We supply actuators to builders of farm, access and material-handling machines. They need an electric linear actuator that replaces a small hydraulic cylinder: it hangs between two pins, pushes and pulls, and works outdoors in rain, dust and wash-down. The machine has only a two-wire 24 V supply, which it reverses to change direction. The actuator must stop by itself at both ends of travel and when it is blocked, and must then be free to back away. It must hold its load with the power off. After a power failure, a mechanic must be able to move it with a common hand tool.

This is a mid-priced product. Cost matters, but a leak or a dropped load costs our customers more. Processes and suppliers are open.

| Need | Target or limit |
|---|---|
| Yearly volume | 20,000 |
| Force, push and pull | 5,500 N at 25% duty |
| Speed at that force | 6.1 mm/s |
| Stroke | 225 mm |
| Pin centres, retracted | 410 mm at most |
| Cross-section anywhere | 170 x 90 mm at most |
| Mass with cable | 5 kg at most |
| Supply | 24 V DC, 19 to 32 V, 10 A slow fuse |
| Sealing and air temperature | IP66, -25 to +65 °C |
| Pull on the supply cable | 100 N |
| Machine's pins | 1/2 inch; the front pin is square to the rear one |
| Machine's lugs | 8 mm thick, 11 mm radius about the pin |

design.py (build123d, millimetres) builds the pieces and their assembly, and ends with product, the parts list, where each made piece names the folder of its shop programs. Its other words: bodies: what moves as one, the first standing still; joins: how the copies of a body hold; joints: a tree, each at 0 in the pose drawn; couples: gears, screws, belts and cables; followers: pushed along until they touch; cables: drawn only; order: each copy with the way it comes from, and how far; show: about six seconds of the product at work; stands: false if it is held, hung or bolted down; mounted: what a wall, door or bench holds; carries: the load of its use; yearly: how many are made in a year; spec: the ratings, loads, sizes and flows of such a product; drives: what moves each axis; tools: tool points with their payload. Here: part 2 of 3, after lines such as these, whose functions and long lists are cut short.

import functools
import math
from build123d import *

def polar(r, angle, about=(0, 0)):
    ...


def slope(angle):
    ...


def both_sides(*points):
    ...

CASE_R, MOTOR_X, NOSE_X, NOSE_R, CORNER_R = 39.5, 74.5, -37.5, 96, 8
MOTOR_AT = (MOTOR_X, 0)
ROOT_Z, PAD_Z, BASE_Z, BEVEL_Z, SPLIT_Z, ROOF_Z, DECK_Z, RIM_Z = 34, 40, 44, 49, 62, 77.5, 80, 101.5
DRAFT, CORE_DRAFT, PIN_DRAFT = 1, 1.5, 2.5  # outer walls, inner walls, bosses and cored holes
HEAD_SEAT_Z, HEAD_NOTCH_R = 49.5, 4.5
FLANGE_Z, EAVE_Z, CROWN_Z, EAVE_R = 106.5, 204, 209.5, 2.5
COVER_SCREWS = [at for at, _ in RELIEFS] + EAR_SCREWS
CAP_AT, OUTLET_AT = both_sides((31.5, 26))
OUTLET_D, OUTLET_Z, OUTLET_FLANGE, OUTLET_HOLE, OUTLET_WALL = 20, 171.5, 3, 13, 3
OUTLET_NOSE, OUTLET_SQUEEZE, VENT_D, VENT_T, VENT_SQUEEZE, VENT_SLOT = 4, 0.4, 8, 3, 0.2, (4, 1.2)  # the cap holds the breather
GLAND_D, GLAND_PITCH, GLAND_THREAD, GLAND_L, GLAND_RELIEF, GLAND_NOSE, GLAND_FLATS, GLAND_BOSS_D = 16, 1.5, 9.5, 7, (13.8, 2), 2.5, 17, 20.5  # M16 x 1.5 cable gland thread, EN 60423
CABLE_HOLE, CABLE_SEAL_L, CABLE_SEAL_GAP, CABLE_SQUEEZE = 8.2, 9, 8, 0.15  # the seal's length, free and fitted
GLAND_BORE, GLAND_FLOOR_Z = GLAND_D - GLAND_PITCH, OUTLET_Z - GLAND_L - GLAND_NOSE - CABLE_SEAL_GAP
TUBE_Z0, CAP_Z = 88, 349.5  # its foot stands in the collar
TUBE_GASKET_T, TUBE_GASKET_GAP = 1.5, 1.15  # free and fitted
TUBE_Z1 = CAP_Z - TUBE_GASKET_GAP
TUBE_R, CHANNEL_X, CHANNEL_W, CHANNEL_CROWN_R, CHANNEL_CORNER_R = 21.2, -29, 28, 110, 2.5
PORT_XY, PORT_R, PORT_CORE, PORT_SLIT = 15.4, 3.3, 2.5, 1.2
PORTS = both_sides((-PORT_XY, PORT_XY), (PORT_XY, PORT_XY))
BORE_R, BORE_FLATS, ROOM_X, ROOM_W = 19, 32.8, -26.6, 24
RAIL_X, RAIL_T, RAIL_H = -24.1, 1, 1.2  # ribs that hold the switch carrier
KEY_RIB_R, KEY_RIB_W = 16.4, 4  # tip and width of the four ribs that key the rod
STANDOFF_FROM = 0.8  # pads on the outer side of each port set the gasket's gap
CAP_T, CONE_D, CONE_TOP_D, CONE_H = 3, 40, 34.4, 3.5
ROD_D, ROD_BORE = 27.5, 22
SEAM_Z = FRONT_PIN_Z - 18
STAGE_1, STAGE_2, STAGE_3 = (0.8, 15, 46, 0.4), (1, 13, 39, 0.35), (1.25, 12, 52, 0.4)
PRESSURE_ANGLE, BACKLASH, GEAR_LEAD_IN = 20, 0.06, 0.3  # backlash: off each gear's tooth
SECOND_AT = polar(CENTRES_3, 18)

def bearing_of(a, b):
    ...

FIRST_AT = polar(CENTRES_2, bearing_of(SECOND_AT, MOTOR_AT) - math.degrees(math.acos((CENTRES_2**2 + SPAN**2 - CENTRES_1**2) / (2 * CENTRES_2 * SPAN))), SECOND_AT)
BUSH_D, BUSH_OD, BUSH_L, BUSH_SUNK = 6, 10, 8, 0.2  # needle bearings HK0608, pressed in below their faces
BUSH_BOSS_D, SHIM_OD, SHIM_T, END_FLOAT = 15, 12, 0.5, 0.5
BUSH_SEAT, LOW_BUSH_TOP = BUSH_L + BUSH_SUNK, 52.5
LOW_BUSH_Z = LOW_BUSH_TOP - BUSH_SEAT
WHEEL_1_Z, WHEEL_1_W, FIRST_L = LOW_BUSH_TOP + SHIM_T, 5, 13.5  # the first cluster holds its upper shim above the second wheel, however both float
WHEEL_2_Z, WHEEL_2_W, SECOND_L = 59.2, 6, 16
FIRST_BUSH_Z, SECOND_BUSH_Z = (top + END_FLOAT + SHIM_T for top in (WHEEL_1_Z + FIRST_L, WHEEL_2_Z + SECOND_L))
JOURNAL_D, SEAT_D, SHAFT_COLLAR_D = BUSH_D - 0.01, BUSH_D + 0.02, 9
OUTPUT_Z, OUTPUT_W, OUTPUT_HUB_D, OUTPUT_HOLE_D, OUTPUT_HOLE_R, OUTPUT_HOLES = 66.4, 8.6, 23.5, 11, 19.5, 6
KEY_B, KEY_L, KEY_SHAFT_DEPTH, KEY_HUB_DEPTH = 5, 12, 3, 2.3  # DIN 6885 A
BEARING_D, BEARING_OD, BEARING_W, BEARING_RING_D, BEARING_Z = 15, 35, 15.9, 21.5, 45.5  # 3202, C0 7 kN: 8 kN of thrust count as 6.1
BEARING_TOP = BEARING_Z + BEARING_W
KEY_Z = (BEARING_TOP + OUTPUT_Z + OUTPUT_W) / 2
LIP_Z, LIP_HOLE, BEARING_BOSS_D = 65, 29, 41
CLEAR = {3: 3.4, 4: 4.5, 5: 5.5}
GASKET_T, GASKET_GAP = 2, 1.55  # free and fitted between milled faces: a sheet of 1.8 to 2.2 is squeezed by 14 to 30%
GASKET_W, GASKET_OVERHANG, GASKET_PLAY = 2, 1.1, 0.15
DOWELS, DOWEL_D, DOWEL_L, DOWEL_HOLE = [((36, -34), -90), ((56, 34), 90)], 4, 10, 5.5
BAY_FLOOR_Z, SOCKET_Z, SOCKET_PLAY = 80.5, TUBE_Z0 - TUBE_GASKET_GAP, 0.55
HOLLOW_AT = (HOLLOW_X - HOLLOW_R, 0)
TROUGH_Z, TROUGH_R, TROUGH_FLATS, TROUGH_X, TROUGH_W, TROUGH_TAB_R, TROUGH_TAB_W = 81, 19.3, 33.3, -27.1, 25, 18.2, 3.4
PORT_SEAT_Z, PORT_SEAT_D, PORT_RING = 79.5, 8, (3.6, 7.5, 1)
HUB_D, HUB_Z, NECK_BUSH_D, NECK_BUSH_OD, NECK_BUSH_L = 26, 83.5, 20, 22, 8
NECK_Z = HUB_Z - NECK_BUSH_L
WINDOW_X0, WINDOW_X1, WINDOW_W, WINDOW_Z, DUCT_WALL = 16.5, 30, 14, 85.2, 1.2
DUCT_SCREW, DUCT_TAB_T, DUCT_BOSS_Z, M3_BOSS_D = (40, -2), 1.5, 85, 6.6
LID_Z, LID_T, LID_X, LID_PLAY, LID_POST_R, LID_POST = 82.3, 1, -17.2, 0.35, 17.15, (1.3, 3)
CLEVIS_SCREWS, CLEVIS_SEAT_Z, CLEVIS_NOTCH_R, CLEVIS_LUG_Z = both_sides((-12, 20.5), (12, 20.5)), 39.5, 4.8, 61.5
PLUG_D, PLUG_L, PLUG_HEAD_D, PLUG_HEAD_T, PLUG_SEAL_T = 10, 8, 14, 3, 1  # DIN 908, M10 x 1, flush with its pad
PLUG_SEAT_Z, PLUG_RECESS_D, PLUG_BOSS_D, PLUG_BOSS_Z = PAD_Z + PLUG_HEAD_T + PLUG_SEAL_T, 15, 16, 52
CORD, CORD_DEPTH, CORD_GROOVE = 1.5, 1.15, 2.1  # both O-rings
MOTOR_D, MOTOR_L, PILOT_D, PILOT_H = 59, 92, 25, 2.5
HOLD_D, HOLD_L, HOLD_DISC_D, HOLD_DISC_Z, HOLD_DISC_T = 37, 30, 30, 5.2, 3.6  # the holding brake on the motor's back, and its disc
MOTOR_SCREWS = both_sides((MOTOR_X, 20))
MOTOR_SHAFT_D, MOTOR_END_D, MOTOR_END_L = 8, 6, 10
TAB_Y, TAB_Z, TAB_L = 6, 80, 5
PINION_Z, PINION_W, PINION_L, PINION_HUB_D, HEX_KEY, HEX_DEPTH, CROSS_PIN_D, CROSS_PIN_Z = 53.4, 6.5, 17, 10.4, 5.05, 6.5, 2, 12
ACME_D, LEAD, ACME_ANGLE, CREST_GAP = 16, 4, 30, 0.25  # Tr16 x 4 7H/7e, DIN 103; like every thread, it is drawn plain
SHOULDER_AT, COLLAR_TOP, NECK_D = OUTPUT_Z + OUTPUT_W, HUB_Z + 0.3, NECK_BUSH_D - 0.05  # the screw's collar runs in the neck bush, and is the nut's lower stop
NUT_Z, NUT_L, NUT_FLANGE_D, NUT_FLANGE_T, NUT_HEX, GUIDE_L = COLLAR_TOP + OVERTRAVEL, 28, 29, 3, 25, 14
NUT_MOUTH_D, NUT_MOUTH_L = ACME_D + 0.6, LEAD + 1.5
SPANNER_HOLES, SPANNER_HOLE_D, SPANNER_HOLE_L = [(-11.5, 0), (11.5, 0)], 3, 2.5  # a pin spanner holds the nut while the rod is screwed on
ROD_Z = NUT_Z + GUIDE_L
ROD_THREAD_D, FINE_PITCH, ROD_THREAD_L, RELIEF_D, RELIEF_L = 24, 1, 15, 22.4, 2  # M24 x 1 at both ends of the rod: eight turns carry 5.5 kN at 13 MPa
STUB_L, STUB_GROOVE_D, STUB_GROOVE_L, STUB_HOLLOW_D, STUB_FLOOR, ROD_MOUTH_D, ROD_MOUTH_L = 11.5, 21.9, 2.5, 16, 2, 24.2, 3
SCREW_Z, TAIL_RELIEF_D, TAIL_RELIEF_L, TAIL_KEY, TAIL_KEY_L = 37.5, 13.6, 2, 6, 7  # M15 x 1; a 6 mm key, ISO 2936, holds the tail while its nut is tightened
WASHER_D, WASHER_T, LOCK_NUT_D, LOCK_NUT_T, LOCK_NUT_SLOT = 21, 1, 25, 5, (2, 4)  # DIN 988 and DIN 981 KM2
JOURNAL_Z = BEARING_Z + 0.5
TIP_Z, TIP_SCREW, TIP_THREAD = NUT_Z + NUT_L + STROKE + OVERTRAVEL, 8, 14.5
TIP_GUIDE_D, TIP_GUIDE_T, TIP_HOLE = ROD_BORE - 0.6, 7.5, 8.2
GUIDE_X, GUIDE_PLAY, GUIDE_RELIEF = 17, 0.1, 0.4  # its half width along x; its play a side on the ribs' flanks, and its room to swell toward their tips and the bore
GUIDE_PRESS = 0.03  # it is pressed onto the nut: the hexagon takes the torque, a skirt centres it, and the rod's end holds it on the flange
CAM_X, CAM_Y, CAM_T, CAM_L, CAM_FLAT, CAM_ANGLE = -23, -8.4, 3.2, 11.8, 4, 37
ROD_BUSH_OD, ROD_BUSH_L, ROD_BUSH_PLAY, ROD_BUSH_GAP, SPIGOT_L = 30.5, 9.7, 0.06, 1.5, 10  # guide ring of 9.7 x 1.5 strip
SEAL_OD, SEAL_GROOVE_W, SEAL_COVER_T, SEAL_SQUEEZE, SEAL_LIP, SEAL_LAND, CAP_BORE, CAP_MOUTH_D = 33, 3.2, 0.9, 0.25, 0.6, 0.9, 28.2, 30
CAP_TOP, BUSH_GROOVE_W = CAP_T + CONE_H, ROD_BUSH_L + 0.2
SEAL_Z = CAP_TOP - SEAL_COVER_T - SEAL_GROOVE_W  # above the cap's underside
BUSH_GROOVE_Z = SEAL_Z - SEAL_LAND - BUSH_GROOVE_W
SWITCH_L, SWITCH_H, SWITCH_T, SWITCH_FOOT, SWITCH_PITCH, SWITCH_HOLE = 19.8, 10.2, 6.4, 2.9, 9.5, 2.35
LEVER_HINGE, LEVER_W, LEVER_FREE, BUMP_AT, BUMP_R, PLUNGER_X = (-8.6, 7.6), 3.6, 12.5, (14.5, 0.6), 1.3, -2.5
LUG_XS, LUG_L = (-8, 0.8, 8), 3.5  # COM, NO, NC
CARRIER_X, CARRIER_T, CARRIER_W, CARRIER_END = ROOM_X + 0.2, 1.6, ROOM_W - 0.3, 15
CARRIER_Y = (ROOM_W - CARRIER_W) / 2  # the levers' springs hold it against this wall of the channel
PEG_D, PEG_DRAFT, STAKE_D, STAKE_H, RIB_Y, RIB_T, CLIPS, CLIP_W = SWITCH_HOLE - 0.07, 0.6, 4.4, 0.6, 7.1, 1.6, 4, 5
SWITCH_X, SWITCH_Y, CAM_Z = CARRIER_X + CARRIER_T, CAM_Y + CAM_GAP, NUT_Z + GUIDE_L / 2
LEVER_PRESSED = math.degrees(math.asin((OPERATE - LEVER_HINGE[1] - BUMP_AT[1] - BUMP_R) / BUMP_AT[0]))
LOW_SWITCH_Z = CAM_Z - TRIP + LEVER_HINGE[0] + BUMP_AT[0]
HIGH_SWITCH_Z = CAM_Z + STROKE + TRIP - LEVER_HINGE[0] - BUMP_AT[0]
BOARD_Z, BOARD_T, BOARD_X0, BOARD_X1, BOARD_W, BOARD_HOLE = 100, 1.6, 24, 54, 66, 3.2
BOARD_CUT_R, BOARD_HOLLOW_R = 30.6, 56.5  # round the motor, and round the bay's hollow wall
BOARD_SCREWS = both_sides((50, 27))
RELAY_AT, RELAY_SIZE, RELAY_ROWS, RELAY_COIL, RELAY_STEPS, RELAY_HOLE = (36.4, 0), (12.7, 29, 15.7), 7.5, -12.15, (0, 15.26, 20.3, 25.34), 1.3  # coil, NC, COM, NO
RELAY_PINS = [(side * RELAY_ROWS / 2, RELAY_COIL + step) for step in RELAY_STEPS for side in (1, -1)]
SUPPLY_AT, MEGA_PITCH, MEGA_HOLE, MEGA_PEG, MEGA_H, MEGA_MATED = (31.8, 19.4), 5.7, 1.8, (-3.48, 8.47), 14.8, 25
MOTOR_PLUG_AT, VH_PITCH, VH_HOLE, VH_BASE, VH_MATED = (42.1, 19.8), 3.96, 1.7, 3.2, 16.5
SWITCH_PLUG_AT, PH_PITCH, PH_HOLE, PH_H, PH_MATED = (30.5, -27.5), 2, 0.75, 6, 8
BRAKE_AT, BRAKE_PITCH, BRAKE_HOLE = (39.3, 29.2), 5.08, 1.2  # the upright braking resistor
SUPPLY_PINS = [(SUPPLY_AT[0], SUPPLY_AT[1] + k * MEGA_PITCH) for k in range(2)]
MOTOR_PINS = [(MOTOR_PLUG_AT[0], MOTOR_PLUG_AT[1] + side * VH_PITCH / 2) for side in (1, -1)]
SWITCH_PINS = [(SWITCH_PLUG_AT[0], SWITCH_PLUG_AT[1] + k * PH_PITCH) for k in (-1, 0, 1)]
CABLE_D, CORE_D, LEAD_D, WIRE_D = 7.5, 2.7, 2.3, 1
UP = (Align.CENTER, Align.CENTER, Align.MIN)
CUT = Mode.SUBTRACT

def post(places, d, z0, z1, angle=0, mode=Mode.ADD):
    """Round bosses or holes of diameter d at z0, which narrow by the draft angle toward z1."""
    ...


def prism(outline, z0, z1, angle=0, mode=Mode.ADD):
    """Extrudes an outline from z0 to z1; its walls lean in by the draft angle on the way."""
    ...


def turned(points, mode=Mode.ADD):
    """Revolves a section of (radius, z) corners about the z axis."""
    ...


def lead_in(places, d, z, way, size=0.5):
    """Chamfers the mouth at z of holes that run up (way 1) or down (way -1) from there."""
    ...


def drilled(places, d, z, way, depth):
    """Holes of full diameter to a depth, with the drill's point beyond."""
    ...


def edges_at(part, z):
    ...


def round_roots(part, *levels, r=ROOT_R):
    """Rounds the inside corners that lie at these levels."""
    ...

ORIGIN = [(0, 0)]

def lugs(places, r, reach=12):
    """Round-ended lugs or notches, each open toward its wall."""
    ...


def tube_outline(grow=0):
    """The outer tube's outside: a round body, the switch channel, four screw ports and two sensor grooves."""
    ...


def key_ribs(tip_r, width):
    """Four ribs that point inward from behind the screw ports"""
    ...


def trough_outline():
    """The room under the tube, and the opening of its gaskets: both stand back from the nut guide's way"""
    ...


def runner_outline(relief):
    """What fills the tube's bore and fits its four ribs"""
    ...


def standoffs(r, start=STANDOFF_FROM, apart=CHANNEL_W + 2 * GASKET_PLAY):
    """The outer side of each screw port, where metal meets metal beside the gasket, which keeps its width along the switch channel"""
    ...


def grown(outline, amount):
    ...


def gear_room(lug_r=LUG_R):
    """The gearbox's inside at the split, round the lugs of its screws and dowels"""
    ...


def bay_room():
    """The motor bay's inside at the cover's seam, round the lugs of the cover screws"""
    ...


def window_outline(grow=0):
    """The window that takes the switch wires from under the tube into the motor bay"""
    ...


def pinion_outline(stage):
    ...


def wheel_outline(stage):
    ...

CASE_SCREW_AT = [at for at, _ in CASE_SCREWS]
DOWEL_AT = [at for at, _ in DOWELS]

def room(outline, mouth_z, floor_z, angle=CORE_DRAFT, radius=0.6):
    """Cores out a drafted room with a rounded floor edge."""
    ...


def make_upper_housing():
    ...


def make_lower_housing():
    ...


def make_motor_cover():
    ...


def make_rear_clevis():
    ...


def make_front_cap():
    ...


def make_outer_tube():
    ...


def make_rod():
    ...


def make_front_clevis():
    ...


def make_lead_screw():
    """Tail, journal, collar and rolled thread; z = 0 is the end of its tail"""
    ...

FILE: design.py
def make_drive_nut():
    """z = 0 is the underside of its flange"""
    shoulder, thread = ROD_Z - NUT_Z, ROD_THREAD_D / 2
    with BuildPart() as nut:
        turned([(0, 0), (NUT_FLANGE_D / 2, 0), (NUT_FLANGE_D / 2, shoulder), (RELIEF_D / 2, shoulder), (RELIEF_D / 2, shoulder + RELIEF_L), (thread, shoulder + RELIEF_L),
                (thread, NUT_L - 0.7), (thread - 0.7, NUT_L), (0, NUT_L)])
        with BuildSketch(mode=Mode.PRIVATE) as flats:
            Circle(NUT_FLANGE_D)
            RegularPolygon(NUT_HEX / 2, 6, major_radius=False, mode=CUT)
        prism(flats.sketch, NUT_FLANGE_T, shoulder, mode=CUT)
        post(ORIGIN, ACME_D, 0, NUT_L, mode=CUT)
        post(ORIGIN, NUT_MOUTH_D, 0, NUT_MOUTH_L, mode=CUT)  # it passes over the screw's unrolled shank
        lead_in(ORIGIN, ACME_D, NUT_L, -1, 0.3)
        drilled(SPANNER_HOLES, SPANNER_HOLE_D, 0, 1, SPANNER_HOLE_L)
    return nut.part


def make_nut_guide():
    """Runs on the tube's four ribs, whose flanks centre it and take the screw's torque, and carries the switches' cam; z = 0 is its middle"""
    half, seat = GUIDE_L / 2, NUT_FLANGE_T - GUIDE_L / 2
    with BuildPart() as guide:
        with BuildSketch(mode=Mode.PRIVATE) as arm:
            with Locations((CAM_X, CAM_Y)):
                Rectangle(-CAM_X - NUT_FLANGE_D / 2, CAM_T, align=(Align.MIN, Align.MAX))
        for way in (-1, 1):
            prism(arm.sketch, 0, way * CAM_L / 2, 0.6)
            with BuildSketch(Plane.YZ.offset(-GUIDE_X)):  # the ramps meet the switch levers
                Polygon(*[(CAM_Y, way * CAM_FLAT / 2), (CAM_Y, way * half), (CAM_Y - (half - CAM_FLAT / 2) * slope(CAM_ANGLE), way * half)][::way], align=None)
            extrude(amount=CAM_X, mode=CUT)
        prism(key_ribs(KEY_RIB_R - GUIDE_RELIEF, KEY_RIB_W + 2 * GUIDE_PLAY), -half, half, mode=CUT)
        prism(runner_outline(GUIDE_RELIEF), -half, half)
        post(ORIGIN, NUT_FLANGE_D - GUIDE_PRESS, -half, seat, mode=CUT)
        lead_in(ORIGIN, NUT_FLANGE_D - GUIDE_PRESS, -half, 1, 0.3)
        hex_socket(NUT_HEX - GUIDE_PRESS, half, GUIDE_L)
        post(both_sides((-14.2, 6.3), (14.2, 6.3)), 2.6, half, seat + 1.5, DRAFT, CUT)
    return guide.part


def make_tip_guide():
    """Centres the screw's tip in the rod, and is the nut's upper stop: 8 kN is 150 MPa in the screw's tip, and a quarter of the M8's proof load"""
    with BuildPart() as guide:
        post(ORIGIN, TIP_GUIDE_D, 0, TIP_GUIDE_T)
        chamfer(guide.edges().filter_by(GeomType.CIRCLE), 0.5)
        post(ORIGIN, TIP_HOLE, 0, TIP_GUIDE_T, mode=CUT)
    return guide.part


def make_rod_seal():
    """A U-cup with a wiper lip; it snaps into the cap's groove, and is squeezed by 15%"""
    inner, outer, heel, top = ROD_D / 2 - SEAL_SQUEEZE, SEAL_OD / 2 + SEAL_SQUEEZE, SEAL_GROOVE_W - 0.2, CAP_TOP - SEAL_Z + SEAL_LIP
    with BuildPart() as seal:
        turned([(inner, 0), (inner + 1.1, 0), (inner + 1.3, heel / 2), (outer - 1.3, heel / 2), (outer - 1.1, 0), (outer, 0), (outer, heel), (inner + 1.4, heel), (inner + 0.7, top), (inner, top)])
    return seal.part


# ---------------------------------------------------------------- gears


def output_holes():
    with BuildSketch() as holes:
        with PolarLocations(OUTPUT_HOLE_R, OUTPUT_HOLES, 30):
            Circle(OUTPUT_HOLE_D / 2)
    return holes.sketch


def keyed_bore(d):
    with BuildSketch() as bore:
        Circle(d / 2)
        Rectangle(BEARING_D / 2 + KEY_HUB_DEPTH, KEY_B + 0.04, align=(Align.MIN, Align.CENTER))
    return bore.sketch


def make_output_gear():
    with BuildPart() as gear:
        prism(wheel_outline(STAGE_3), 0, OUTPUT_W)
        post(ORIGIN, OUTPUT_HUB_D, BEARING_TOP - OUTPUT_Z, 0)
        prism(output_holes(), 0, OUTPUT_W, mode=CUT)
        prism(keyed_bore(BEARING_D + 0.03), BEARING_TOP - OUTPUT_Z, OUTPUT_W, mode=CUT)
        lead_in(ORIGIN, BEARING_D + 0.03, OUTPUT_W, -1, GEAR_LEAD_IN)
    return gear.part


def cluster(wheel, wheel_w, pinion, length):
    with BuildPart() as gear:
        prism(wheel_outline(wheel), 0, wheel_w)
        prism(pinion_outline(pinion), wheel_w, length)
        post(ORIGIN, BUSH_D, 0, length, mode=CUT)
        lead_in(ORIGIN, BUSH_D, 0, 1, GEAR_LEAD_IN)
    return gear.part


def make_first_cluster():
    return cluster(STAGE_1, WHEEL_1_W, STAGE_2, FIRST_L)


def make_second_cluster():
    return cluster(STAGE_2, WHEEL_2_W, STAGE_3, SECOND_L)


def shaft_steps(second):
    """Diameter and upper end of each step of a gear shaft, from its lower end."""
    if second:
        steps = [(JOURNAL_D, WHEEL_1_Z), (SHAFT_COLLAR_D, WHEEL_2_Z), (SEAT_D, WHEEL_2_Z + SECOND_L - 0.5), (JOURNAL_D, SECOND_BUSH_Z + BUSH_SEAT)]
    else:
        steps = [(JOURNAL_D, WHEEL_1_Z + 0.5), (SEAT_D, WHEEL_1_Z + FIRST_L - 0.5), (JOURNAL_D, FIRST_BUSH_Z + BUSH_SEAT)]
    return [(d, z - LOW_BUSH_Z) for d, z in steps]


def gear_shaft(steps):
    with BuildPart() as shaft:
        for (d, top), bottom in zip(steps, [0] + [z for _, z in steps]):
            post(ORIGIN, d, bottom, top)
        chamfer(edges_at(shaft.part, 0) + edges_at(shaft.part, steps[-1][1]), 0.5)
    return shaft.part


def make_first_shaft():
    return gear_shaft(shaft_steps(False))


def make_second_shaft():
    return gear_shaft(shaft_steps(True))


def make_motor_pinion():
    with BuildPart() as pinion:
        prism(pinion_outline(STAGE_1), 0, PINION_W)
        post(ORIGIN, PINION_HUB_D, PINION_W, PINION_L)
        with BuildSketch(mode=Mode.PRIVATE) as socket:  # for the manual drive's 5 mm hexagon key, ISO 2936
            RegularPolygon(HEX_KEY / 2, 6, major_radius=False)
        prism(socket.sketch, 0, HEX_DEPTH, mode=CUT)
        post(ORIGIN, MOTOR_END_D, HEX_DEPTH, PINION_L, mode=CUT)
        lead_in(ORIGIN, MOTOR_END_D, PINION_L, -1, 0.3)
        with Locations((0, 0, CROSS_PIN_Z)):
            Cylinder(CROSS_PIN_D / 2, 2 * PINION_HUB_D, rotation=(0, 90, 0), mode=CUT)
    return pinion.part


# ---------------------------------------------------------------- gaskets and small mouldings


def gasket(inside):
    with BuildPart() as ring:
        prism(grown(inside, GASKET_W), 0, GASKET_T)
        prism(grown(inside, -GASKET_OVERHANG), 0, GASKET_T, mode=CUT)
    return ring.part


def make_case_gasket():
    return gasket(gear_room())


def make_cover_gasket():
    return gasket(bay_room())


def make_tube_gasket():
    with BuildPart() as ring:
        prism(tube_outline(), 0, TUBE_GASKET_T)
        prism(trough_outline(), 0, TUBE_GASKET_T, mode=CUT)
        prism(standoffs(PORT_R + 0.35 + GASKET_PLAY, STANDOFF_FROM - GASKET_PLAY, CHANNEL_W), 0, TUBE_GASKET_T, mode=CUT)
        post(PORTS, CLEAR[3] - 0.2, 0, TUBE_GASKET_T, mode=CUT)
    return ring.part


def clip_places():
    low, high = LOW_SWITCH_Z - TROUGH_Z + 25, HIGH_SWITCH_Z - TROUGH_Z - 25
    return [(low + k * (high - low) / (CLIPS - 1), -RIB_Y - RIB_T / 2 + 0.3) for k in range(CLIPS)]


def clip_notches():
    """Under each wire clip the strip is notched for the steel that forms it."""
    with BuildPart() as notches:
        with BuildSketch(mode=Mode.PRIVATE) as plan:
            with Locations(*clip_places()):
                Rectangle(CLIP_W + 1.4, 6, align=(Align.CENTER, Align.MAX))
        prism(plan.sketch, 0, CARRIER_T + SWITCH_T - 1, DRAFT)
    return notches.part


def switch_carrier(head_d, head_h):
    """A strip with pegs for two switches and a rib with clips for their wires; z = 0 is its back, x runs up the tube"""
    top = CARRIER_T + SWITCH_T
    (first, _), *_, (last, _) = clip_places()
    pegs = [(z - TROUGH_Z + side * SWITCH_PITCH / 2, CARRIER_Y - SWITCH_Y) for z in (LOW_SWITCH_Z, HIGH_SWITCH_Z) for side in (-1, 1)]
    with BuildPart() as carrier:
        with BuildSketch(mode=Mode.PRIVATE) as strip:
            RectangleRounded(HIGH_SWITCH_Z + CARRIER_END - TROUGH_Z, CARRIER_W, 1, align=(Align.MIN, Align.CENTER))
        prism(strip.sketch, 0, CARRIER_T, DRAFT)
        prism(lugs([((first - CLIP_W, -RIB_Y), 0)], RIB_T / 2, last - first + 2 * CLIP_W), CARRIER_T, top, DRAFT)
        round_roots(carrier.part, CARRIER_T, r=0.4)
        with Locations(*[(x, -RIB_Y, top - 1) for x, _ in clip_places()]):
            Box(CLIP_W, CARRIER_W / 2 - RIB_Y - 0.4, 1, align=(Align.CENTER, Align.MAX, Align.MIN))
        add(clip_notches(), mode=CUT)
        with Locations(*[(1, side * (CARRIER_W / 2 - 0.7), CARRIER_T) for side in (-1, 1)]):  # two ears lock it between the trough's floor and the ends of the tube's rails, with 0.1 of play
            Box(TUBE_Z0 - TROUGH_Z - 1.1, 1.2, RAIL_T + 0.1, align=(Align.MIN, Align.CENTER, Align.MIN))
        post(pegs, PEG_D, CARRIER_T, top, PEG_DRAFT)
        post(pegs, head_d, top, top + head_h, PEG_DRAFT)
    return carrier.part


def make_switch_carrier():
    """Its pegs are heat-staked over the switches."""
    return switch_carrier(STAKE_D, STAKE_H)


def make_wire_duct():
    """Closes the wire window against the gears, and is screwed to their roof by its tab; z = 0 is the roof"""
    height = WINDOW_Z - ROOF_Z - 0.2
    with BuildPart() as duct:
        prism(window_outline(-0.15), 0, height, CORE_DRAFT)
        with BuildSketch(mode=Mode.PRIVATE) as way:
            Rectangle(3 * WINDOW_X1, WINDOW_W - 2 * DUCT_WALL - 0.6)
            with Locations((TROUGH_R, 0)):
                Rectangle(WINDOW_X1, 2 * WINDOW_W, align=(Align.MAX, Align.CENTER))
        room(way.sketch, height, DUCT_TAB_T, DRAFT, 0.4)
        prism(lugs([(DUCT_SCREW, 180)], 4, DUCT_SCREW[0] - WINDOW_X1 + 2), 0, -DUCT_TAB_T, DRAFT)
        post([DUCT_SCREW], CLEAR[3], 0, -DUCT_TAB_T, mode=CUT)
    return duct.part


def make_wire_lid():
    """Covers the switch wires in the trough, clear of the nut; its posts stand on the floor, and the tube's ribs hold them down; z = 0 is its underside"""
    with BuildPart() as lid:
        with BuildSketch(mode=Mode.PRIVATE) as plate:
            add(grown(trough_outline(), -LID_PLAY))
            with Locations((LID_X, 0)):
                Rectangle(TROUGH_W, TROUGH_FLATS, align=(Align.MAX, Align.CENTER), mode=CUT)
            Circle(HUB_D / 2 + LID_PLAY, mode=CUT)
        prism(plate.sketch, 0, LID_T)
        with BuildSketch(mode=Mode.PRIVATE) as posts:
            with PolarLocations(LID_POST_R, len(PORTS), 45):
                RectangleRounded(*LID_POST, 0.3)
        prism(posts.sketch, LID_T, TUBE_Z0 - LID_Z - 0.1, DRAFT)
        prism(posts.sketch, 0, TROUGH_Z - LID_Z, DRAFT)
    return lid.part


def make_outlet_cap():
    """A flanged plug that snaps into the cover; z = 0 is the flange's underside."""
    neck, end = OUTLET_HOLE / 2 + OUTLET_SQUEEZE, -OUTLET_WALL - OUTLET_NOSE
    with BuildPart() as cap:
        post(ORIGIN, OUTLET_D, 0, OUTLET_FLANGE)
        fillet(edges_at(cap.part, OUTLET_FLANGE), 1)
        turned([(0, 0), (neck, 0), (neck, -OUTLET_WALL), (neck + 0.6, -OUTLET_WALL), (neck + 0.6, -OUTLET_WALL - 0.8), (neck - 0.9, end), (0, end)])
        # The case breathes through the vent plug in the bore, and a slot under the flange that faces the motor
        post(ORIGIN, VENT_D - 2 * VENT_SQUEEZE, 0, end, -0.5, CUT)
        with Locations((1 - VENT_D / 2, 0)):
            Box(OUTLET_D, *VENT_SLOT, align=(Align.MIN, Align.CENTER, Align.MIN), mode=CUT)
    return cap.part


def make_cable_outlet():
    """A hollow screw that squeezes the cable seal until its flange seats, on the shoulder's far side; z = 0 is the flange's underside"""
    flange, thread, nose, hole, end = OUTLET_D / 2, GLAND_D / 2, GLAND_BORE / 2 - 0.2, CABLE_HOLE / 2, -GLAND_L - GLAND_NOSE
    relief, relief_z = GLAND_RELIEF[0] / 2, -GLAND_RELIEF[1]
    with BuildPart() as screw:
        turned([(hole + 1, OUTLET_FLANGE), (flange - 0.7, OUTLET_FLANGE), (flange, OUTLET_FLANGE - 0.7), (flange, 0), (relief, 0), (relief, relief_z), (thread, relief_z),
                (thread, thread - nose - GLAND_L), (nose, -GLAND_L), (nose, end), (hole, end), (hole, OUTLET_FLANGE - 1)])
        Box(OUTLET_D, GLAND_FLATS, OUTLET_D, mode=Mode.INTERSECT)
    return screw.part


def make_cable_seal():
    """Squeezed lengthwise in its closed box, it seals and grips the jacket: 1.5 MPa holds 130 N and 0.45 N m"""
    with BuildPart() as seal:
        post(ORIGIN, GLAND_BORE - 0.1, 0, CABLE_SEAL_L, DRAFT)
        post(ORIGIN, CABLE_D - 2 * CABLE_SQUEEZE, 0, CABLE_SEAL_L, 0.5, CUT)
    return seal.part


def make_cutoff_board():
    with BuildPart() as board:
        with BuildSketch():
            with Locations((BOARD_X0, 0)):
                Rectangle(BOARD_X1 - BOARD_X0, BOARD_W, align=(Align.MIN, Align.CENTER))
            with Locations(MOTOR_AT):
                Circle(BOARD_CUT_R, mode=CUT)
            with Locations(HOLLOW_AT):
                Circle(BOARD_HOLLOW_R, mode=CUT)
        extrude(amount=BOARD_T)
        for places, d in ((BOARD_SCREWS, BOARD_HOLE), (MOTOR_PINS, VH_HOLE), (SWITCH_PINS, PH_HOLE), ([Vector(SUPPLY_AT) + at for at in ((0, 0), (0, MEGA_PITCH), MEGA_PEG)], MEGA_HOLE),
                          ([Vector(RELAY_AT) + at for at in RELAY_PINS], RELAY_HOLE), ([Vector(BRAKE_AT) + (x, 0) for x in (0, BRAKE_PITCH)], BRAKE_HOLE)):
            with Locations(*places):
                Cylinder(d / 2, BOARD_T, align=UP, mode=CUT)
    return board.part


# ---------------------------------------------------------------- bought parts


def sleeve(bore, outside, length, edge=0):
    with BuildPart() as ring:
        post(ORIGIN, outside, 0, length)
        post(ORIGIN, bore, 0, length, mode=CUT)
        if edge:
            chamfer(ring.edges().filter_by(GeomType.CIRCLE), edge)
    return ring.part


def hex_socket(across, top, depth):
    with BuildSketch(Plane.XY.offset(top), mode=Mode.PRIVATE) as socket:
        RegularPolygon(across / 2, 6, major_radius=False)
    extrude(socket.sketch, -depth, mode=CUT)


def shank(d, length):
    turned([(0, 0), (d / 2, 0), (d / 2, 0.12 * d - length), (0.38 * d, -length), (0, -length)])


def cap_screw(d, length):
    """ISO 4762"""
    head, key = {3: (5.5, 2.5), 4: (7, 3), 5: (8.5, 4), 8: (13, 6)}[d]
    with BuildPart() as screw:
        post(ORIGIN, head, 0, d)
        chamfer(edges_at(screw.part, d), d / 10)
        hex_socket(key, d, 0.55 * d)
        shank(d, length)
    return screw.part


def pan_screw(length):
    """ISO 7045, M3"""
    with BuildPart() as screw:
        post(ORIGIN, 5.6, 0, 2.4)
        fillet(edges_at(screw.part, 2.4), 1.3)
        with Locations((0, 0, 1)):
            Box(3, 0.7, 2, align=UP, mode=CUT)
            Box(0.7, 3, 2, align=UP, mode=CUT)
        shank(3, length)
    return screw.part


def make_plug():
    """DIN 908; it takes the same 5 mm key as the manual drive."""
    with BuildPart() as plug:
        post(ORIGIN, PLUG_HEAD_D, 0, PLUG_HEAD_T)
        chamfer(edges_at(plug.part, PLUG_HEAD_T), 0.4)
        shank(PLUG_D, PLUG_L)
        hex_socket(5, PLUG_HEAD_T, 5)
    return plug.part


def make_bearing_nut():
    """DIN 981 KM2, M15 x 1; it clamps the bearing and the output gear against the screw's collar."""
    r = LOCK_NUT_D / 2
    with BuildPart() as nut:
        turned([(BEARING_D / 2, 0), (WASHER_D / 2, 0), (r, 1.1), (r, LOCK_NUT_T), (BEARING_D / 2, LOCK_NUT_T)])
        with PolarLocations(r, 4):
            Box(2 * LOCK_NUT_SLOT[0], LOCK_NUT_SLOT[1], LOCK_NUT_T, align=UP, mode=CUT)
    return nut.part


def make_rod_bush():
    """A split guide ring; it is closed up to go into its groove."""
    with BuildPart() as ring:
        add(sleeve(ROD_D + ROD_BUSH_PLAY, ROD_BUSH_OD, ROD_BUSH_L, 0.3))
        with Locations(Location((ROD_D / 2, 0, ROD_BUSH_L / 2), (45, 0, 0))):
            Box(ROD_D / 2, ROD_BUSH_GAP, 2 * ROD_BUSH_L, mode=CUT)
    return ring.part


def o_ring(bore):
    with BuildPart() as ring:
        Torus((bore + CORD) / 2, CORD / 2)
    return ring.part


def make_dowel():
    with BuildPart() as pin:
        post(ORIGIN, DOWEL_D, 0, DOWEL_L)
        chamfer(pin.edges().filter_by(GeomType.CIRCLE), 0.4)
    return pin.part


def make_spring_pin():
    with BuildPart() as pin:
        Cylinder(CROSS_PIN_D / 2 + 0.04, 10)
        chamfer(pin.edges().filter_by(GeomType.CIRCLE), 0.2)
        Cylinder(CROSS_PIN_D / 2 - 0.4, 10, mode=CUT)
        with Locations((0, -CROSS_PIN_D / 2)):
            Box(0.24, CROSS_PIN_D, 10, mode=CUT)
    return pin.part


def make_key():
    with BuildPart() as key:
        with BuildSketch():
            SlotOverall(KEY_L, KEY_B)
        extrude(amount=KEY_B)
    return key.part


def make_bearing_inner():
    return sleeve(BEARING_D, BEARING_RING_D, BEARING_W, 0.3)


def make_bearing_outer():
    with BuildPart() as ring:
        add(sleeve(BEARING_RING_D + 0.1, BEARING_OD, BEARING_W, 0.4))
        post(ORIGIN, LIP_HOLE + 1.5, 0, 0.5, mode=CUT)  # the shields lie below the rings' faces
        post(ORIGIN, LIP_HOLE + 1.5, BEARING_W, BEARING_W - 0.5, mode=CUT)
    return ring.part


def make_motor_stator():
    """Can, magnets and both end shields; z = 0 is the mounting face."""
    r, shaft = MOTOR_D / 2, MOTOR_SHAFT_D / 2 + 0.02
    with BuildPart() as stator:
        turned([(shaft, -PILOT_H), (PILOT_D / 2 - 0.4, -PILOT_H), (PILOT_D / 2 - 0.03, 0.4 - PILOT_H), (PILOT_D / 2 - 0.03, 0), (r - 1, 0), (r, 1), (r, MOTOR_L - 1.5), (r - 1.5, MOTOR_L), (12, MOTOR_L), (11, MOTOR_L + 3),
                (shaft, MOTOR_L + 3), (shaft, MOTOR_L - 6), (r - 2, MOTOR_L - 6), (r - 2, 64), (20.5, 64), (20.5, 18), (r - 2, 18), (r - 2, 10), (shaft, 10)])
        post([(0, y) for _, y in MOTOR_SCREWS], 5, 0, 8.5, mode=CUT)
        with Locations(*[(1 - r, y, TAB_Z) for y in (-TAB_Y, TAB_Y)]):
            Box(TAB_L + 1, 0.8, 4.8, align=(Align.MAX, Align.CENTER, Align.CENTER))
    return stator.part


def make_motor_rotor():
    """Shaft, armature, commutator and the holding brake's disc."""
    shoulder, r, end = PINION_Z + PINION_L - BAY_FLOOR_Z, MOTOR_SHAFT_D / 2, MOTOR_END_D / 2 - 0.015
    disc, low, high = HOLD_DISC_D / 2, MOTOR_L + HOLD_DISC_Z, MOTOR_L + HOLD_DISC_Z + HOLD_DISC_T
    with BuildPart() as rotor:
        turned([(0, shoulder - MOTOR_END_L), (end - 0.4, shoulder - MOTOR_END_L), (end, shoulder - MOTOR_END_L + 0.4), (end, shoulder), (r, shoulder), (r, 12), (15, 12), (17, 20), (20, 20), (20, 62), (17, 62), (15, 70),
                (10, 70), (10, 84), (r, 84), (r, low), (disc, low), (disc, high), (r, high), (r, high + 2), (0, high + 2)])
        with Locations((0, 0, PINION_Z + CROSS_PIN_Z - BAY_FLOOR_Z)):
            Cylinder(CROSS_PIN_D / 2, MOTOR_SHAFT_D, rotation=(0, 90, 0), mode=CUT)
    return rotor.part


def make_motor_brake():
    """Spring-applied, round the disc on the motor's shaft; z = 0 is the motor's back."""
    r, bore, disc_room, boss = HOLD_D / 2, MOTOR_SHAFT_D / 2 + 1, HOLD_DISC_D / 2 + 0.5, 12.1
    low, high = HOLD_DISC_Z - 0.2, HOLD_DISC_Z + HOLD_DISC_T + 0.2
    with BuildPart() as brake:
        turned([(boss, 0), (r, 0), (r, HOLD_L - 1), (r - 1, HOLD_L), (0, HOLD_L), (0, high + 3), (bore, high + 3), (bore, high), (disc_room, high), (disc_room, low), (bore, low), (bore, 3.2), (boss, 3.2)])
    return brake.part


def make_switch_case():
    """It lies with a broad side on z = 0, lever toward +y and lugs toward -y."""
    top = SWITCH_H - SWITCH_FOOT
    with BuildPart() as case:
        with Locations((0, top - SWITCH_H / 2)):
            Box(SWITCH_L, SWITCH_H, SWITCH_T, align=UP)
        chamfer(case.edges().filter_by(Axis.Z), 0.4)
        post([(side * SWITCH_PITCH / 2, 0) for side in (-1, 1)], SWITCH_HOLE, 0, SWITCH_T, mode=CUT)
        with Locations((PLUNGER_X, top - 1.4, SWITCH_T / 2)):
            Box(2.9, 2.8, 2.1, mode=CUT)
        with Locations((*LEVER_HINGE, SWITCH_T / 2)):
            Cylinder(0.65, LEVER_W + 0.2, mode=CUT)
    return case.part

def make_switch_lever():
    """The hinged lever at rest, with the bump that the cam rides on and the plunger that follows it."""
    under, foot = (PLUNGER_X - LEVER_HINGE[0]) * slope(LEVER_FREE) + LEVER_HINGE[1], SWITCH_H - SWITCH_FOOT - 1
    with BuildPart() as lever:
        with BuildSketch(Plane(Location((*LEVER_HINGE, SWITCH_T / 2), (0, 0, LEVER_FREE)))):
            with Locations(BUMP_AT):
                Circle(BUMP_R)
                Circle(BUMP_R - 0.3, mode=CUT)
            with Locations((BUMP_AT[0], -0.15)):
                Rectangle(3 * BUMP_R, BUMP_R, align=(Align.CENTER, Align.MAX), mode=CUT)
            Rectangle(BUMP_AT[0] - BUMP_R + 0.35, 0.3, align=(Align.MIN, Align.CENTER))
            Circle(0.6)
        extrude(amount=LEVER_W / 2, both=True)
        with Locations(Location((PLUNGER_X, (under - 0.1 + foot) / 2, SWITCH_T / 2), (90, 0, 0))):
            Cylinder(1, under - 0.1 - foot)
    return lever.part


def make_switch_lugs():
    with BuildPart() as tabs:
        with Locations(*[(x, -SWITCH_FOOT - LUG_L / 2, SWITCH_T / 2) for x in LUG_XS]):
            Box(0.5, LUG_L, 3.2)
        with Locations(*[Location((x, -SWITCH_FOOT - LUG_L + 1.3, SWITCH_T / 2), (0, 90, 0)) for x in LUG_XS]):
            Cylinder(0.8, 2, mode=CUT)
    return tabs.part


def make_relay():
    with BuildPart() as relay:
        Box(*RELAY_SIZE, align=UP)
        chamfer(edges_at(relay.part, RELAY_SIZE[2]), 0.3)
        with Locations(*[(x, y, -3.6) for x, y in RELAY_PINS]):
            Box(0.8, 0.5, 3.6, align=UP)
    return relay.part


VH_PINS = both_sides((0, VH_PITCH / 2))
PH_PINS = [(0, k * PH_PITCH) for k in (-1, 0, 1)]


def make_motor_header():
    """JST VH, upright, two ways; its latch wall, which keys the plug, stands at -x."""
    with BuildPart() as header:
        with Locations((1.4, 0)):
            Box(6.8, 2 * VH_PITCH - 0.06, VH_BASE, align=UP)
        with BuildSketch(Plane.XZ):
            Polygon((-2, 0), (-2, 9.4), (-3.1, 9.4), (-3.7, 7.8), (-3.1, 7.8), (-3.1, 0), align=None)
        extrude(amount=VH_PITCH / 2 + 0.75, both=True)
        with Locations(*[(x, y, -3.7) for x, y in VH_PINS]):
            Box(1.14, 1.14, 14.6, align=UP)
    return header.part


def make_motor_plug():
    with BuildPart() as plug:
        with Locations((1.4, 0, VH_BASE)):
            Box(6.6, 2 * VH_PITCH - 0.06, VH_MATED - VH_BASE, align=UP)
        with BuildSketch(Plane.XZ):
            Polygon((-1.5, 12), (-3.8, 12), (-3.8, 15), (-4.7, 15), (-4.7, 6.2), (-3.8, 6.2), (-3.2, 7.75), (-3.8, 7.75), (-3.8, 11), (-1.5, 11), align=None)
        extrude(amount=2, both=True)
        with Locations(*VH_PINS):
            Box(1.14, 1.14, 11.2, align=UP, mode=CUT)
        post(VH_PINS, 3, VH_MATED, VH_MATED - 4, mode=CUT)
    return plug.part


def make_switch_header():
    """JST PH, upright, three ways; the slot in its -x wall keys the plug, and a window in each end wall catches it."""
    with BuildPart() as header:
        with Locations((0.55, 0)):
            Box(4.5, 7.9, PH_H, align=UP)
        with Locations((0.55, 0, 1.5)):
            Box(3.5, 6.9, PH_H, align=UP, mode=CUT)
        with Locations((-1.5, 0, 1.5)):
            Box(1, 3, PH_H, align=UP, mode=CUT)
        with Locations((0.55, 0, 3)):
            Box(1.4, 9, 1.4, align=UP, mode=CUT)
        with Locations(*[(x, y, -3.4) for x, y in PH_PINS]):
            Box(0.5, 0.5, 8.6, align=UP)
    return header.part


def make_switch_plug():
    with BuildPart() as plug:
        with Locations((0.55, 0, 1.5)):
            Box(3.4, 6.8, PH_MATED - 1.5, align=UP)
        with Locations((0.55, 0, PH_MATED - 1)):
            Box(4.5, 7.8, 1, align=UP)
        with Locations((-1.3, 0, 1.5)):
            Box(0.8, 2.8, PH_MATED - 1.5, align=UP)
        with BuildSketch(Plane.YZ.offset(0.55)):
            Polygon((-3.4, 3.1), (3.4, 3.1), (3.8, 4.35), (-3.8, 4.35), align=None)
        extrude(amount=0.6, both=True)
        with Locations(*PH_PINS):
            Box(0.5, 0.5, 5.5, align=UP, mode=CUT)
        post(PH_PINS, 1.5, PH_MATED, PH_MATED - 2, mode=CUT)
    return plug.part


def make_vent_plug():
    with BuildPart() as plug:
        post(ORIGIN, VENT_D, 0, VENT_T)
        chamfer(plug.edges().filter_by(GeomType.CIRCLE), 0.3)
    return plug.part


def make_supply_header():
    """Molex Mega-Fit, upright, two ways; its first pin is at the origin, and its catch at +y."""
    pins = [(0, 0), (0, MEGA_PITCH)]
    with BuildPart() as header:
        with Locations((0, 2.93)):
            Box(8.35, 12.48, MEGA_H, align=UP)
        with Locations(*[(x, y, 3) for x, y in pins]):
            Box(5, 5, MEGA_H, align=UP, mode=CUT)
        with BuildSketch(Plane.YZ):
            Polygon((9, 10.5), (10.72, 10.5), (10.72, 11.3), (9, MEGA_H), align=None)
        extrude(amount=1.7, both=True)
        with Locations(*[(x, y, -3.5) for x, y in pins]):
            Box(1.2, 1.2, 15, align=UP)
        post([MEGA_PEG], MEGA_HOLE - 0.1, 0.5, -2.5)
    return header.part


def make_supply_plug():
    pins = [(0, 0), (0, MEGA_PITCH)]
    with BuildPart() as plug:
        with Locations((0, MEGA_PITCH / 2, MEGA_H)):
            Box(6.7, 12.4, MEGA_MATED - MEGA_H, align=UP)
        with Locations(*[(x, y, 3.5) for x, y in pins]):
            Box(4.8, 4.8, MEGA_H, align=UP)
            Box(1.2, 1.2, 8.3, align=UP, mode=CUT)
        with BuildSketch(Plane.YZ):
            Polygon((9, 19), (10.85, 19), (10.85, 10.45), (10.1, 10.45), (10.85, 8.8), (11.95, 8.8), (11.95, 24), (10.85, 24), (10.85, 20.2), (9, 20.2), align=None)
        extrude(amount=2.2, both=True)
        post(pins, 4, MEGA_MATED, MEGA_MATED - 6, mode=CUT)
    return plug.part


# ---------------------------------------------------------------- assembly, rod retracted


def meshing(turn, at, teeth, mate_at, mate_teeth):
    """The turn of a gear whose mate, at another place, has a tooth at the angle turn."""
    way = bearing_of(at, mate_at)
    return (way + 180 + (180 + (way - turn) * teeth) / mate_teeth) % (360 / mate_teeth)


SECOND_TURN = meshing(0, (0, 0), STAGE_3[2], SECOND_AT, STAGE_3[1])
FIRST_TURN = meshing(SECOND_TURN, SECOND_AT, STAGE_2[2], FIRST_AT, STAGE_2[1])
MOTOR_TURN = meshing(FIRST_TURN, FIRST_AT, STAGE_1[2], MOTOR_AT, STAGE_1[1])
BOARD_TOP = BOARD_Z + BOARD_T
LOW_SWITCH = Plane((SWITCH_X + SWITCH_T, SWITCH_Y, LOW_SWITCH_Z), x_dir=(0, 0, -1), z_dir=(-1, 0, 0)).location
HIGH_SWITCH = Plane((SWITCH_X, SWITCH_Y, HIGH_SWITCH_Z), x_dir=(0, 0, 1), z_dir=(1, 0, 0)).location
PRESSED = Location(LEVER_HINGE, LEVER_PRESSED - LEVER_FREE) * Location(-Vector(LEVER_HINGE))


def upright(at, z, turn=0):
    return Location((*at, z), (0, 0, turn))


def inverted(at, z):
    return Location((*at, z), (180, 0, 0))


if __name__ == "__main__":
    axis = (0, 0)
    gear_bush, shim, dowel = sleeve(BUSH_D, BUSH_OD, BUSH_L, 0.3), sleeve(BUSH_D + 0.05, SHIM_OD, SHIM_T), make_dowel()
    tube_gasket, switch_case, switch_lever, switch_lugs = make_tube_gasket(), make_switch_case(), make_switch_lever(), make_switch_lugs()
    case_screw, clevis_screw, motor_screw, cover_screw = cap_screw(4, 25), cap_screw(5, 16), cap_screw(5, 10), cap_screw(3, 12)
    cap_screw_m3, tube_screw, short_screw, port_ring = pan_screw(12), pan_screw(16), pan_screw(8), sleeve(*PORT_RING)
    squeeze, tube_squeeze = GASKET_T - GASKET_GAP, TUBE_GASKET_T - TUBE_GASKET_GAP
    assembly = Compound(children=[
        Location() * make_upper_housing(),  # Upper housing-1
        Location() * make_lower_housing(),  # Lower housing-1
        Location() * make_motor_cover(),  # Motor cover-1
        Location() * make_rear_clevis(),  # Rear clevis-1
        upright(axis, TUBE_Z0) * make_outer_tube(),  # Outer tube-1
        upright(axis, CAP_Z) * make_front_cap(),  # Front cap-1
        upright(axis, CAP_Z + BUSH_GROOVE_Z) * make_rod_bush(),  # Rod bush-1
        upright(axis, CAP_Z + SEAL_Z) * make_rod_seal(),  # Rod seal-1
        upright(axis, ROD_Z) * make_rod(),  # Rod-1
        upright(axis, SEAM_Z) * make_front_clevis(),  # Front clevis-1
        upright(axis, SEAM_Z - STUB_GROOVE_L / 2) * o_ring(21.5),  # Front O-ring-1
        upright(axis, NUT_Z) * make_drive_nut(),  # Drive nut-1
        upright(axis, CAM_Z) * make_nut_guide(),  # Nut guide-1
        upright(axis, SCREW_Z) * make_lead_screw(),  # Lead screw-1
        upright(axis, TIP_Z) * make_tip_guide(),  # Tip guide-1
        upright(axis, TIP_Z + TIP_GUIDE_T) * cap_screw(TIP_SCREW, 20),  # Tip screw-1
        upright(axis, NECK_Z) * sleeve(NECK_BUSH_D, NECK_BUSH_OD, NECK_BUSH_L, 0.3),  # Neck bush-1
        upright(axis, OUTPUT_Z) * make_output_gear(),  # Output gear-1
        Plane((BEARING_D / 2 - KEY_SHAFT_DEPTH, 0, KEY_Z), x_dir=(0, 0, 1), z_dir=(1, 0, 0)).location * make_key(),  # Key-1
        upright(axis, BEARING_Z) * make_bearing_inner(),  # Bearing inner ring-1
        upright(axis, BEARING_Z) * make_bearing_outer(),  # Bearing outer ring-1
        inverted(axis, BEARING_Z) * sleeve(BEARING_D + 0.05, WASHER_D, WASHER_T),  # Bearing washer-1
        inverted(axis, BEARING_Z - WASHER_T) * make_bearing_nut(),  # Bearing nut-1
        upright(axis, BASE_Z - CORD_DEPTH / 2) * o_ring(36),  # Rear O-ring-1
        upright(FIRST_AT, WHEEL_1_Z, FIRST_TURN) * make_first_cluster(),  # First cluster-1
        upright(FIRST_AT, LOW_BUSH_Z) * make_first_shaft(),  # First shaft-1
        upright(SECOND_AT, WHEEL_2_Z, SECOND_TURN) * make_second_cluster(),  # Second cluster-1
        upright(SECOND_AT, LOW_BUSH_Z) * make_second_shaft(),  # Second shaft-1
        *[upright(at, z) * gear_bush for at, z in ((FIRST_AT, LOW_BUSH_Z), (SECOND_AT, LOW_BUSH_Z), (FIRST_AT, FIRST_BUSH_Z + BUSH_SUNK), (SECOND_AT, SECOND_BUSH_Z + BUSH_SUNK))],  # Gear bush
        *[upright(at, z) * shim for at, z in ((FIRST_AT, LOW_BUSH_TOP), (SECOND_AT, LOW_BUSH_TOP), (FIRST_AT, FIRST_BUSH_Z - SHIM_T), (SECOND_AT, SECOND_BUSH_Z - SHIM_T))],  # Shim
        upright(MOTOR_AT, BAY_FLOOR_Z) * make_motor_stator(),  # Motor stator-1
        upright(MOTOR_AT, BAY_FLOOR_Z, MOTOR_TURN) * make_motor_rotor(),  # Motor rotor-1
        upright(MOTOR_AT, BAY_FLOOR_Z + MOTOR_L) * make_motor_brake(),  # Motor brake-1
        upright(MOTOR_AT, PINION_Z, MOTOR_TURN) * make_motor_pinion(),  # Motor pinion-1
        upright(MOTOR_AT, PINION_Z + CROSS_PIN_Z, MOTOR_TURN) * Rot(0, 90, 0) * make_spring_pin(),  # Spring pin-1
        *[inverted(at, ROOF_Z) * motor_screw for at in MOTOR_SCREWS],  # Motor screw
        inverted(MOTOR_AT, PLUG_SEAT_Z - PLUG_SEAL_T) * make_plug(),  # Manual drive plug-1
        inverted(MOTOR_AT, PLUG_SEAT_Z) * sleeve(10.2, 13.4, PLUG_SEAL_T),  # Plug seal-1
        upright(axis, SPLIT_Z - squeeze / 2) * make_case_gasket(),  # Case gasket-1
        upright(axis, RIM_Z - GASKET_GAP - squeeze / 2) * make_cover_gasket(),  # Cover gasket-1
        *[upright(axis, z - tube_squeeze / 2) * tube_gasket for z in (SOCKET_Z, TUBE_Z1)],  # Tube gasket
        *[upright(at, SPLIT_Z - DOWEL_L / 2) * dowel for at in DOWEL_AT],  # Dowel
        *[inverted(at, HEAD_SEAT_Z) * case_screw for at in CASE_SCREW_AT],  # Case screw
        *[inverted(at, CLEVIS_SEAT_Z) * clevis_screw for at in CLEVIS_SCREWS],  # Clevis screw
        *[upright(at, FLANGE_Z) * cover_screw for at in COVER_SCREWS],  # Cover screw
        *[inverted(at, PORT_SEAT_Z) * port_ring for at in PORTS],  # Sealing ring
        *[inverted(at, PORT_SEAT_Z - PORT_RING[2]) * tube_screw for at in PORTS],  # Tube screw
        *[upright(at, CAP_Z + CAP_T) * cap_screw_m3 for at in PORTS],  # Cap screw
        Plane((CARRIER_X, CARRIER_Y, TROUGH_Z), x_dir=(0, 0, 1), z_dir=(1, 0, 0)).location * make_switch_carrier(),  # Switch carrier-1
        *[place * switch_case for place in (LOW_SWITCH, HIGH_SWITCH)],  # Switch case
        *[place * switch_lugs for place in (LOW_SWITCH, HIGH_SWITCH)],  # Switch lugs
        *[place * switch_lever for place in (LOW_SWITCH * PRESSED, HIGH_SWITCH)],  # Switch lever
        upright(axis, LID_Z) * make_wire_lid(),  # Wire lid-1
        upright(axis, ROOF_Z) * make_wire_duct(),  # Wire duct-1
        inverted(DUCT_SCREW, ROOF_Z - DUCT_TAB_T) * short_screw,  # Duct screw-1
        upright(axis, BOARD_Z) * make_cutoff_board(),  # Cut-off board-1
        *[upright(at, BOARD_TOP) * short_screw for at in BOARD_SCREWS],  # Board screw
        upright(RELAY_AT, BOARD_TOP) * make_relay(),  # Relay-1
        upright(SUPPLY_AT, BOARD_TOP) * make_supply_header(),  # Supply header-1
        upright(SUPPLY_AT, BOARD_TOP) * make_supply_plug(),  # Supply plug-1
        upright(SWITCH_PLUG_AT, BOARD_TOP) * make_switch_header(),  # Switch header-1
        upright(SWITCH_PLUG_AT, BOARD_TOP) * make_switch_plug(),  # Switch plug-1
        upright(MOTOR_PLUG_AT, BOARD_TOP, 180) * make_motor_header(),  # Motor header-1
        upright(MOTOR_PLUG_AT, BOARD_TOP, 180) * make_motor_plug(),  # Motor plug-1
        upright(CAP_AT, OUTLET_Z) * make_outlet_cap(),  # Outlet cap-1
        inverted(CAP_AT, OUTLET_Z) * make_vent_plug(),  # Vent plug-1
        upright(OUTLET_AT, GLAND_FLOOR_Z - (CABLE_SEAL_L - CABLE_SEAL_GAP) / 2) * make_cable_seal(),  # Cable seal-1
        upright(OUTLET_AT, OUTLET_Z) * make_cable_outlet(),  # Cable outlet-1
    ])


# ---------------------------------------------------------------- wiring

RISE, FALL = (0, 0, 1), (0, 0, -1)
JACKET_Z, AWAY, JACKET_END = 146, 56, 205  # where the jacket ends inside, the way that the 500 of cable are laid off, and how far


def cable(d, finish, *points):
    return {"d": d, "finish": finish, "through": [["frame", list(at), list(way)] for at, way in points]}


def laid_off(reach, z, aside=0):
    return (*polar(aside, AWAY + 90, polar(reach, AWAY, OUTLET_AT)), z)


def supply_cables():
    out = (*polar(1, AWAY), 0)
    floor = CABLE_D / 2
    cables = [cable(CABLE_D, "black rubber", (laid_off(0, JACKET_Z), RISE), (laid_off(0, 200), RISE), (laid_off(35, 235), out), (laid_off(70, 200), FALL),
                    (laid_off(70, 45), FALL), (laid_off(110, floor), out), (laid_off(JACKET_END, floor), out))]
    for side, finish, pin in zip((-1, 1), ("red plastic", "black plastic"), SUPPLY_PINS):
        cables.append(cable(CORE_D, finish, ((OUTLET_AT[0], OUTLET_AT[1] + side * CORE_D / 2, JACKET_Z), FALL), ((*pin, BOARD_TOP + MEGA_MATED), FALL)))
        cables.append(cable(CORE_D, finish, (laid_off(JACKET_END, floor, side * CORE_D / 2), out), (laid_off(JACKET_END + 40, CORE_D / 2, side * 5), out)))
    return cables


def motor_leads():
    tab_x, tab_z, top = MOTOR_X - MOTOR_D / 2 - TAB_L + 1.5, BAY_FLOOR_Z + TAB_Z - 2.4, BOARD_TOP + VH_MATED
    return [cable(LEAD_D, finish, ((tab_x, y, tab_z), FALL), ((tab_x, (y + pin[1]) / 2, (tab_z + top) / 2), (0, 0.7, -1)), ((*pin, top), FALL))
            for finish, y, pin in zip(("black plastic", "red plastic"), (TAB_Y, -TAB_Y), MOTOR_PINS)]


def switch_wires():
    """From the switches' lugs down the channel, side by side round the hub under the lid, through the duct and past the board's edge to the plug."""
    step, level, top = WIRE_D + 0.05, TROUGH_Z + WIRE_D / 2 + 0.1, BOARD_TOP + PH_MATED
    middle, lug_y, lane_y = SWITCH_X + SWITCH_T / 2, SWITCH_Y + SWITCH_FOOT + LUG_L, ROOM_W / 2 - 2.6
    (high_com, _, high_nc), (low_com, _, low_nc) = [HIGH_SWITCH_Z + x for x in LUG_XS], [LOW_SWITCH_Z - x for x in LUG_XS]

    def from_lug(z, x, y):
        return [((x, lug_y, z), (0, 0.6, -1)), ((x, y, z - 7), FALL)]

    def to_plug(k):
        r, out, (x, y) = HUB_D / 2 + 1.8 + k * step, k * step, SWITCH_PINS[1 + k]
        round_hub = [((*polar(r, angle), level), (*polar(1, angle - 90), 0)) for angle in (143, 115, 90, 65, 38)]
        return [((-16.3 - 0.2 * k, 7.8 + out, level), (1, -0.1, 0)), *round_hub, ((21, 3 + out, level), (1, -0.2, 0)), ((28.5, 0.5 + out, level), (1, -0.5, 0)), ((33.5 + out, -9, level + 2), (0, -1, 0.35)), ((29 + out, -22, 90 + 1.5 * out), (-0.7, -0.6, 0.6)),
                ((22.3, y - 2, BOARD_Z), RISE), ((22.3, y - 1.5, top + 3), RISE), (((22.3 + x) / 2, y - 0.7, top + 7.5), (1, 0.15, 0)), ((x, y, top + 3), FALL), ((x, y, top), FALL)]

    inner, outer = (middle, lane_y), (middle, lane_y + step)
    return [cable(WIRE_D, "white plastic", *from_lug(high_com, middle + step, lane_y), ((middle + step, lane_y, low_com + 7), FALL), ((middle + step, lug_y, low_com), (0, -0.6, -1))),
            cable(WIRE_D, "brown plastic", *from_lug(high_nc, *outer), ((*outer, level + 5), FALL), *to_plug(1)),
            cable(WIRE_D, "white plastic", *from_lug(low_com, *inner), ((*inner, level + 5), FALL), *to_plug(0)),
            cable(WIRE_D, "blue plastic", ((middle, lug_y, low_nc), FALL), *to_plug(-1))]


# ---------------------------------------------------------------- product


def made(folder, material, finish, **more):
    return {"folder": folder, "material": material, "finish": finish, **more}


def bought(name, material, finish, grams, **more):
    return {"bought": name, "material": material, "finish": finish, "grams": grams, **more}


def thread(male, d, pitch, z0, z1, at=(0, 0)):
    return {"male": male, "d": d, "pitch": pitch, "from": [*at, z0], "to": [*at, z1]}


def copies(name, count):
    return [f"{name}-{k + 1}" for k in range(count)]


def put(names, way, travel, **more):
    return {"put": [names] if isinstance(names, str) else names, "from": list(way), "travel": travel, **more}


def hinge(name, body, at):
    return {"name": name, "type": "hinge", "on": "frame", "moves": body, "at": [*at, SPLIT_Z], "axis": [0, 0, 1]}


def lever_hinge(name, place, drawn):
    return {"name": name, "type": "hinge", "on": "frame", "moves": name, "at": list((place * Location((*LEVER_HINGE, SWITCH_T / 2))).position),
            "axis": list(-Plane(place).z_dir), "range": [drawn - LEVER_FREE, drawn]}


MOTOR = "brushed permanent-magnet DC motor 59 x 122, 24 V 115 W, 3650 rpm, 0.3 N m at 6.8 A, 0.4 N m at 25% duty, with 120 C thermal protector and spring-applied brake of 0.2 N m and 5 W across its terminals"
BEARING = "double-row angular-contact ball bearing 3202-2Z, 15 x 35 x 15.9"
SWITCH = "subminiature microswitch Omron SS-01GL13, simulated roller lever, gold contacts, 0.1 A at 30 V DC, solder lugs"
CONNECTORS = ("Supply", "Switch", "Motor")
BOARD_PARTS = [f"{name} header-1" for name in CONNECTORS] + ["Relay-1"]
ROD_L = SEAM_Z - ROD_Z
BLACK = "#1c1c1e paint"
OUTSIDE_SCREW = {"material": "stainless steel 304", "finish": "blackened steel"}

product = {
    "name": "Electric linear actuator, 24 V, 5.5 kN",
    "yearly": 20000,
    "pieces": {
        "Upper housing": made("upper_housing", "zinc", BLACK),
        "Lower housing": made("lower_housing", "zinc", BLACK),
        "Motor cover": made("motor_cover", "aluminium A380", BLACK, threads=[thread(False, GLAND_D, GLAND_PITCH, OUTLET_Z, OUTLET_Z - GLAND_THREAD, OUTLET_AT)]),
        "Rear clevis": made("rear_clevis", "aluminium A380", BLACK),
        "Front cap": made("front_cap", "zinc", BLACK),
        "Outer tube": made("outer_tube", "aluminium 6063-T6", "black anodised"),
        "Rod": made("rod", "stainless steel 304", "polished stainless steel", threads=[thread(False, ROD_THREAD_D, FINE_PITCH, ROD_MOUTH_L, ROD_THREAD_L), thread(False, ROD_THREAD_D, FINE_PITCH, ROD_L - ROD_MOUTH_L, ROD_L - ROD_THREAD_L)]),
        "Front clevis": made("front_clevis", "aluminium 6061-T6", "bright aluminium", threads=[thread(True, ROD_THREAD_D, FINE_PITCH, -STUB_GROOVE_L, -STUB_L)]),
        "Lead screw": made("lead_screw", "steel C45", "steel", threads=[thread(True, ACME_D, LEAD, TIP_Z - SCREW_Z, COLLAR_TOP + LEAD - SCREW_Z), thread(True, BEARING_D, FINE_PITCH, 0, JOURNAL_Z - TAIL_RELIEF_L - SCREW_Z)]),
        "Drive nut": made("drive_nut", "phosphor bronze", "bronze", threads=[thread(True, ROD_THREAD_D, FINE_PITCH, ROD_Z - NUT_Z + RELIEF_L, NUT_L), thread(False, ACME_D, LEAD, NUT_L, NUT_MOUTH_L)]),
        "Nut guide": made("nut_guide", "PA6-GF30", "white plastic"),  # a heat-stabilised grade with PTFE
        "Tip guide": made("tip_guide", "phosphor bronze", "bronze"),
        "Output gear": made("output_gear", "sintered steel", "steel"),
        "First cluster": made("first_cluster", "sintered steel", "steel"),
        "Second cluster": made("second_cluster", "sintered steel", "steel"),
        "First shaft": made("first_shaft", "bearing steel 100Cr6", "steel"),
        "Second shaft": made("second_shaft", "bearing steel 100Cr6", "steel"),
        "Motor pinion": made("motor_pinion", "case-hardening steel 16MnCr5", "steel"),
        "Switch carrier": made("switch_carrier", "PBT-GF30 V0", "grey plastic", set=True),
        "Wire lid": made("wire_lid", "PA6", "grey plastic"),
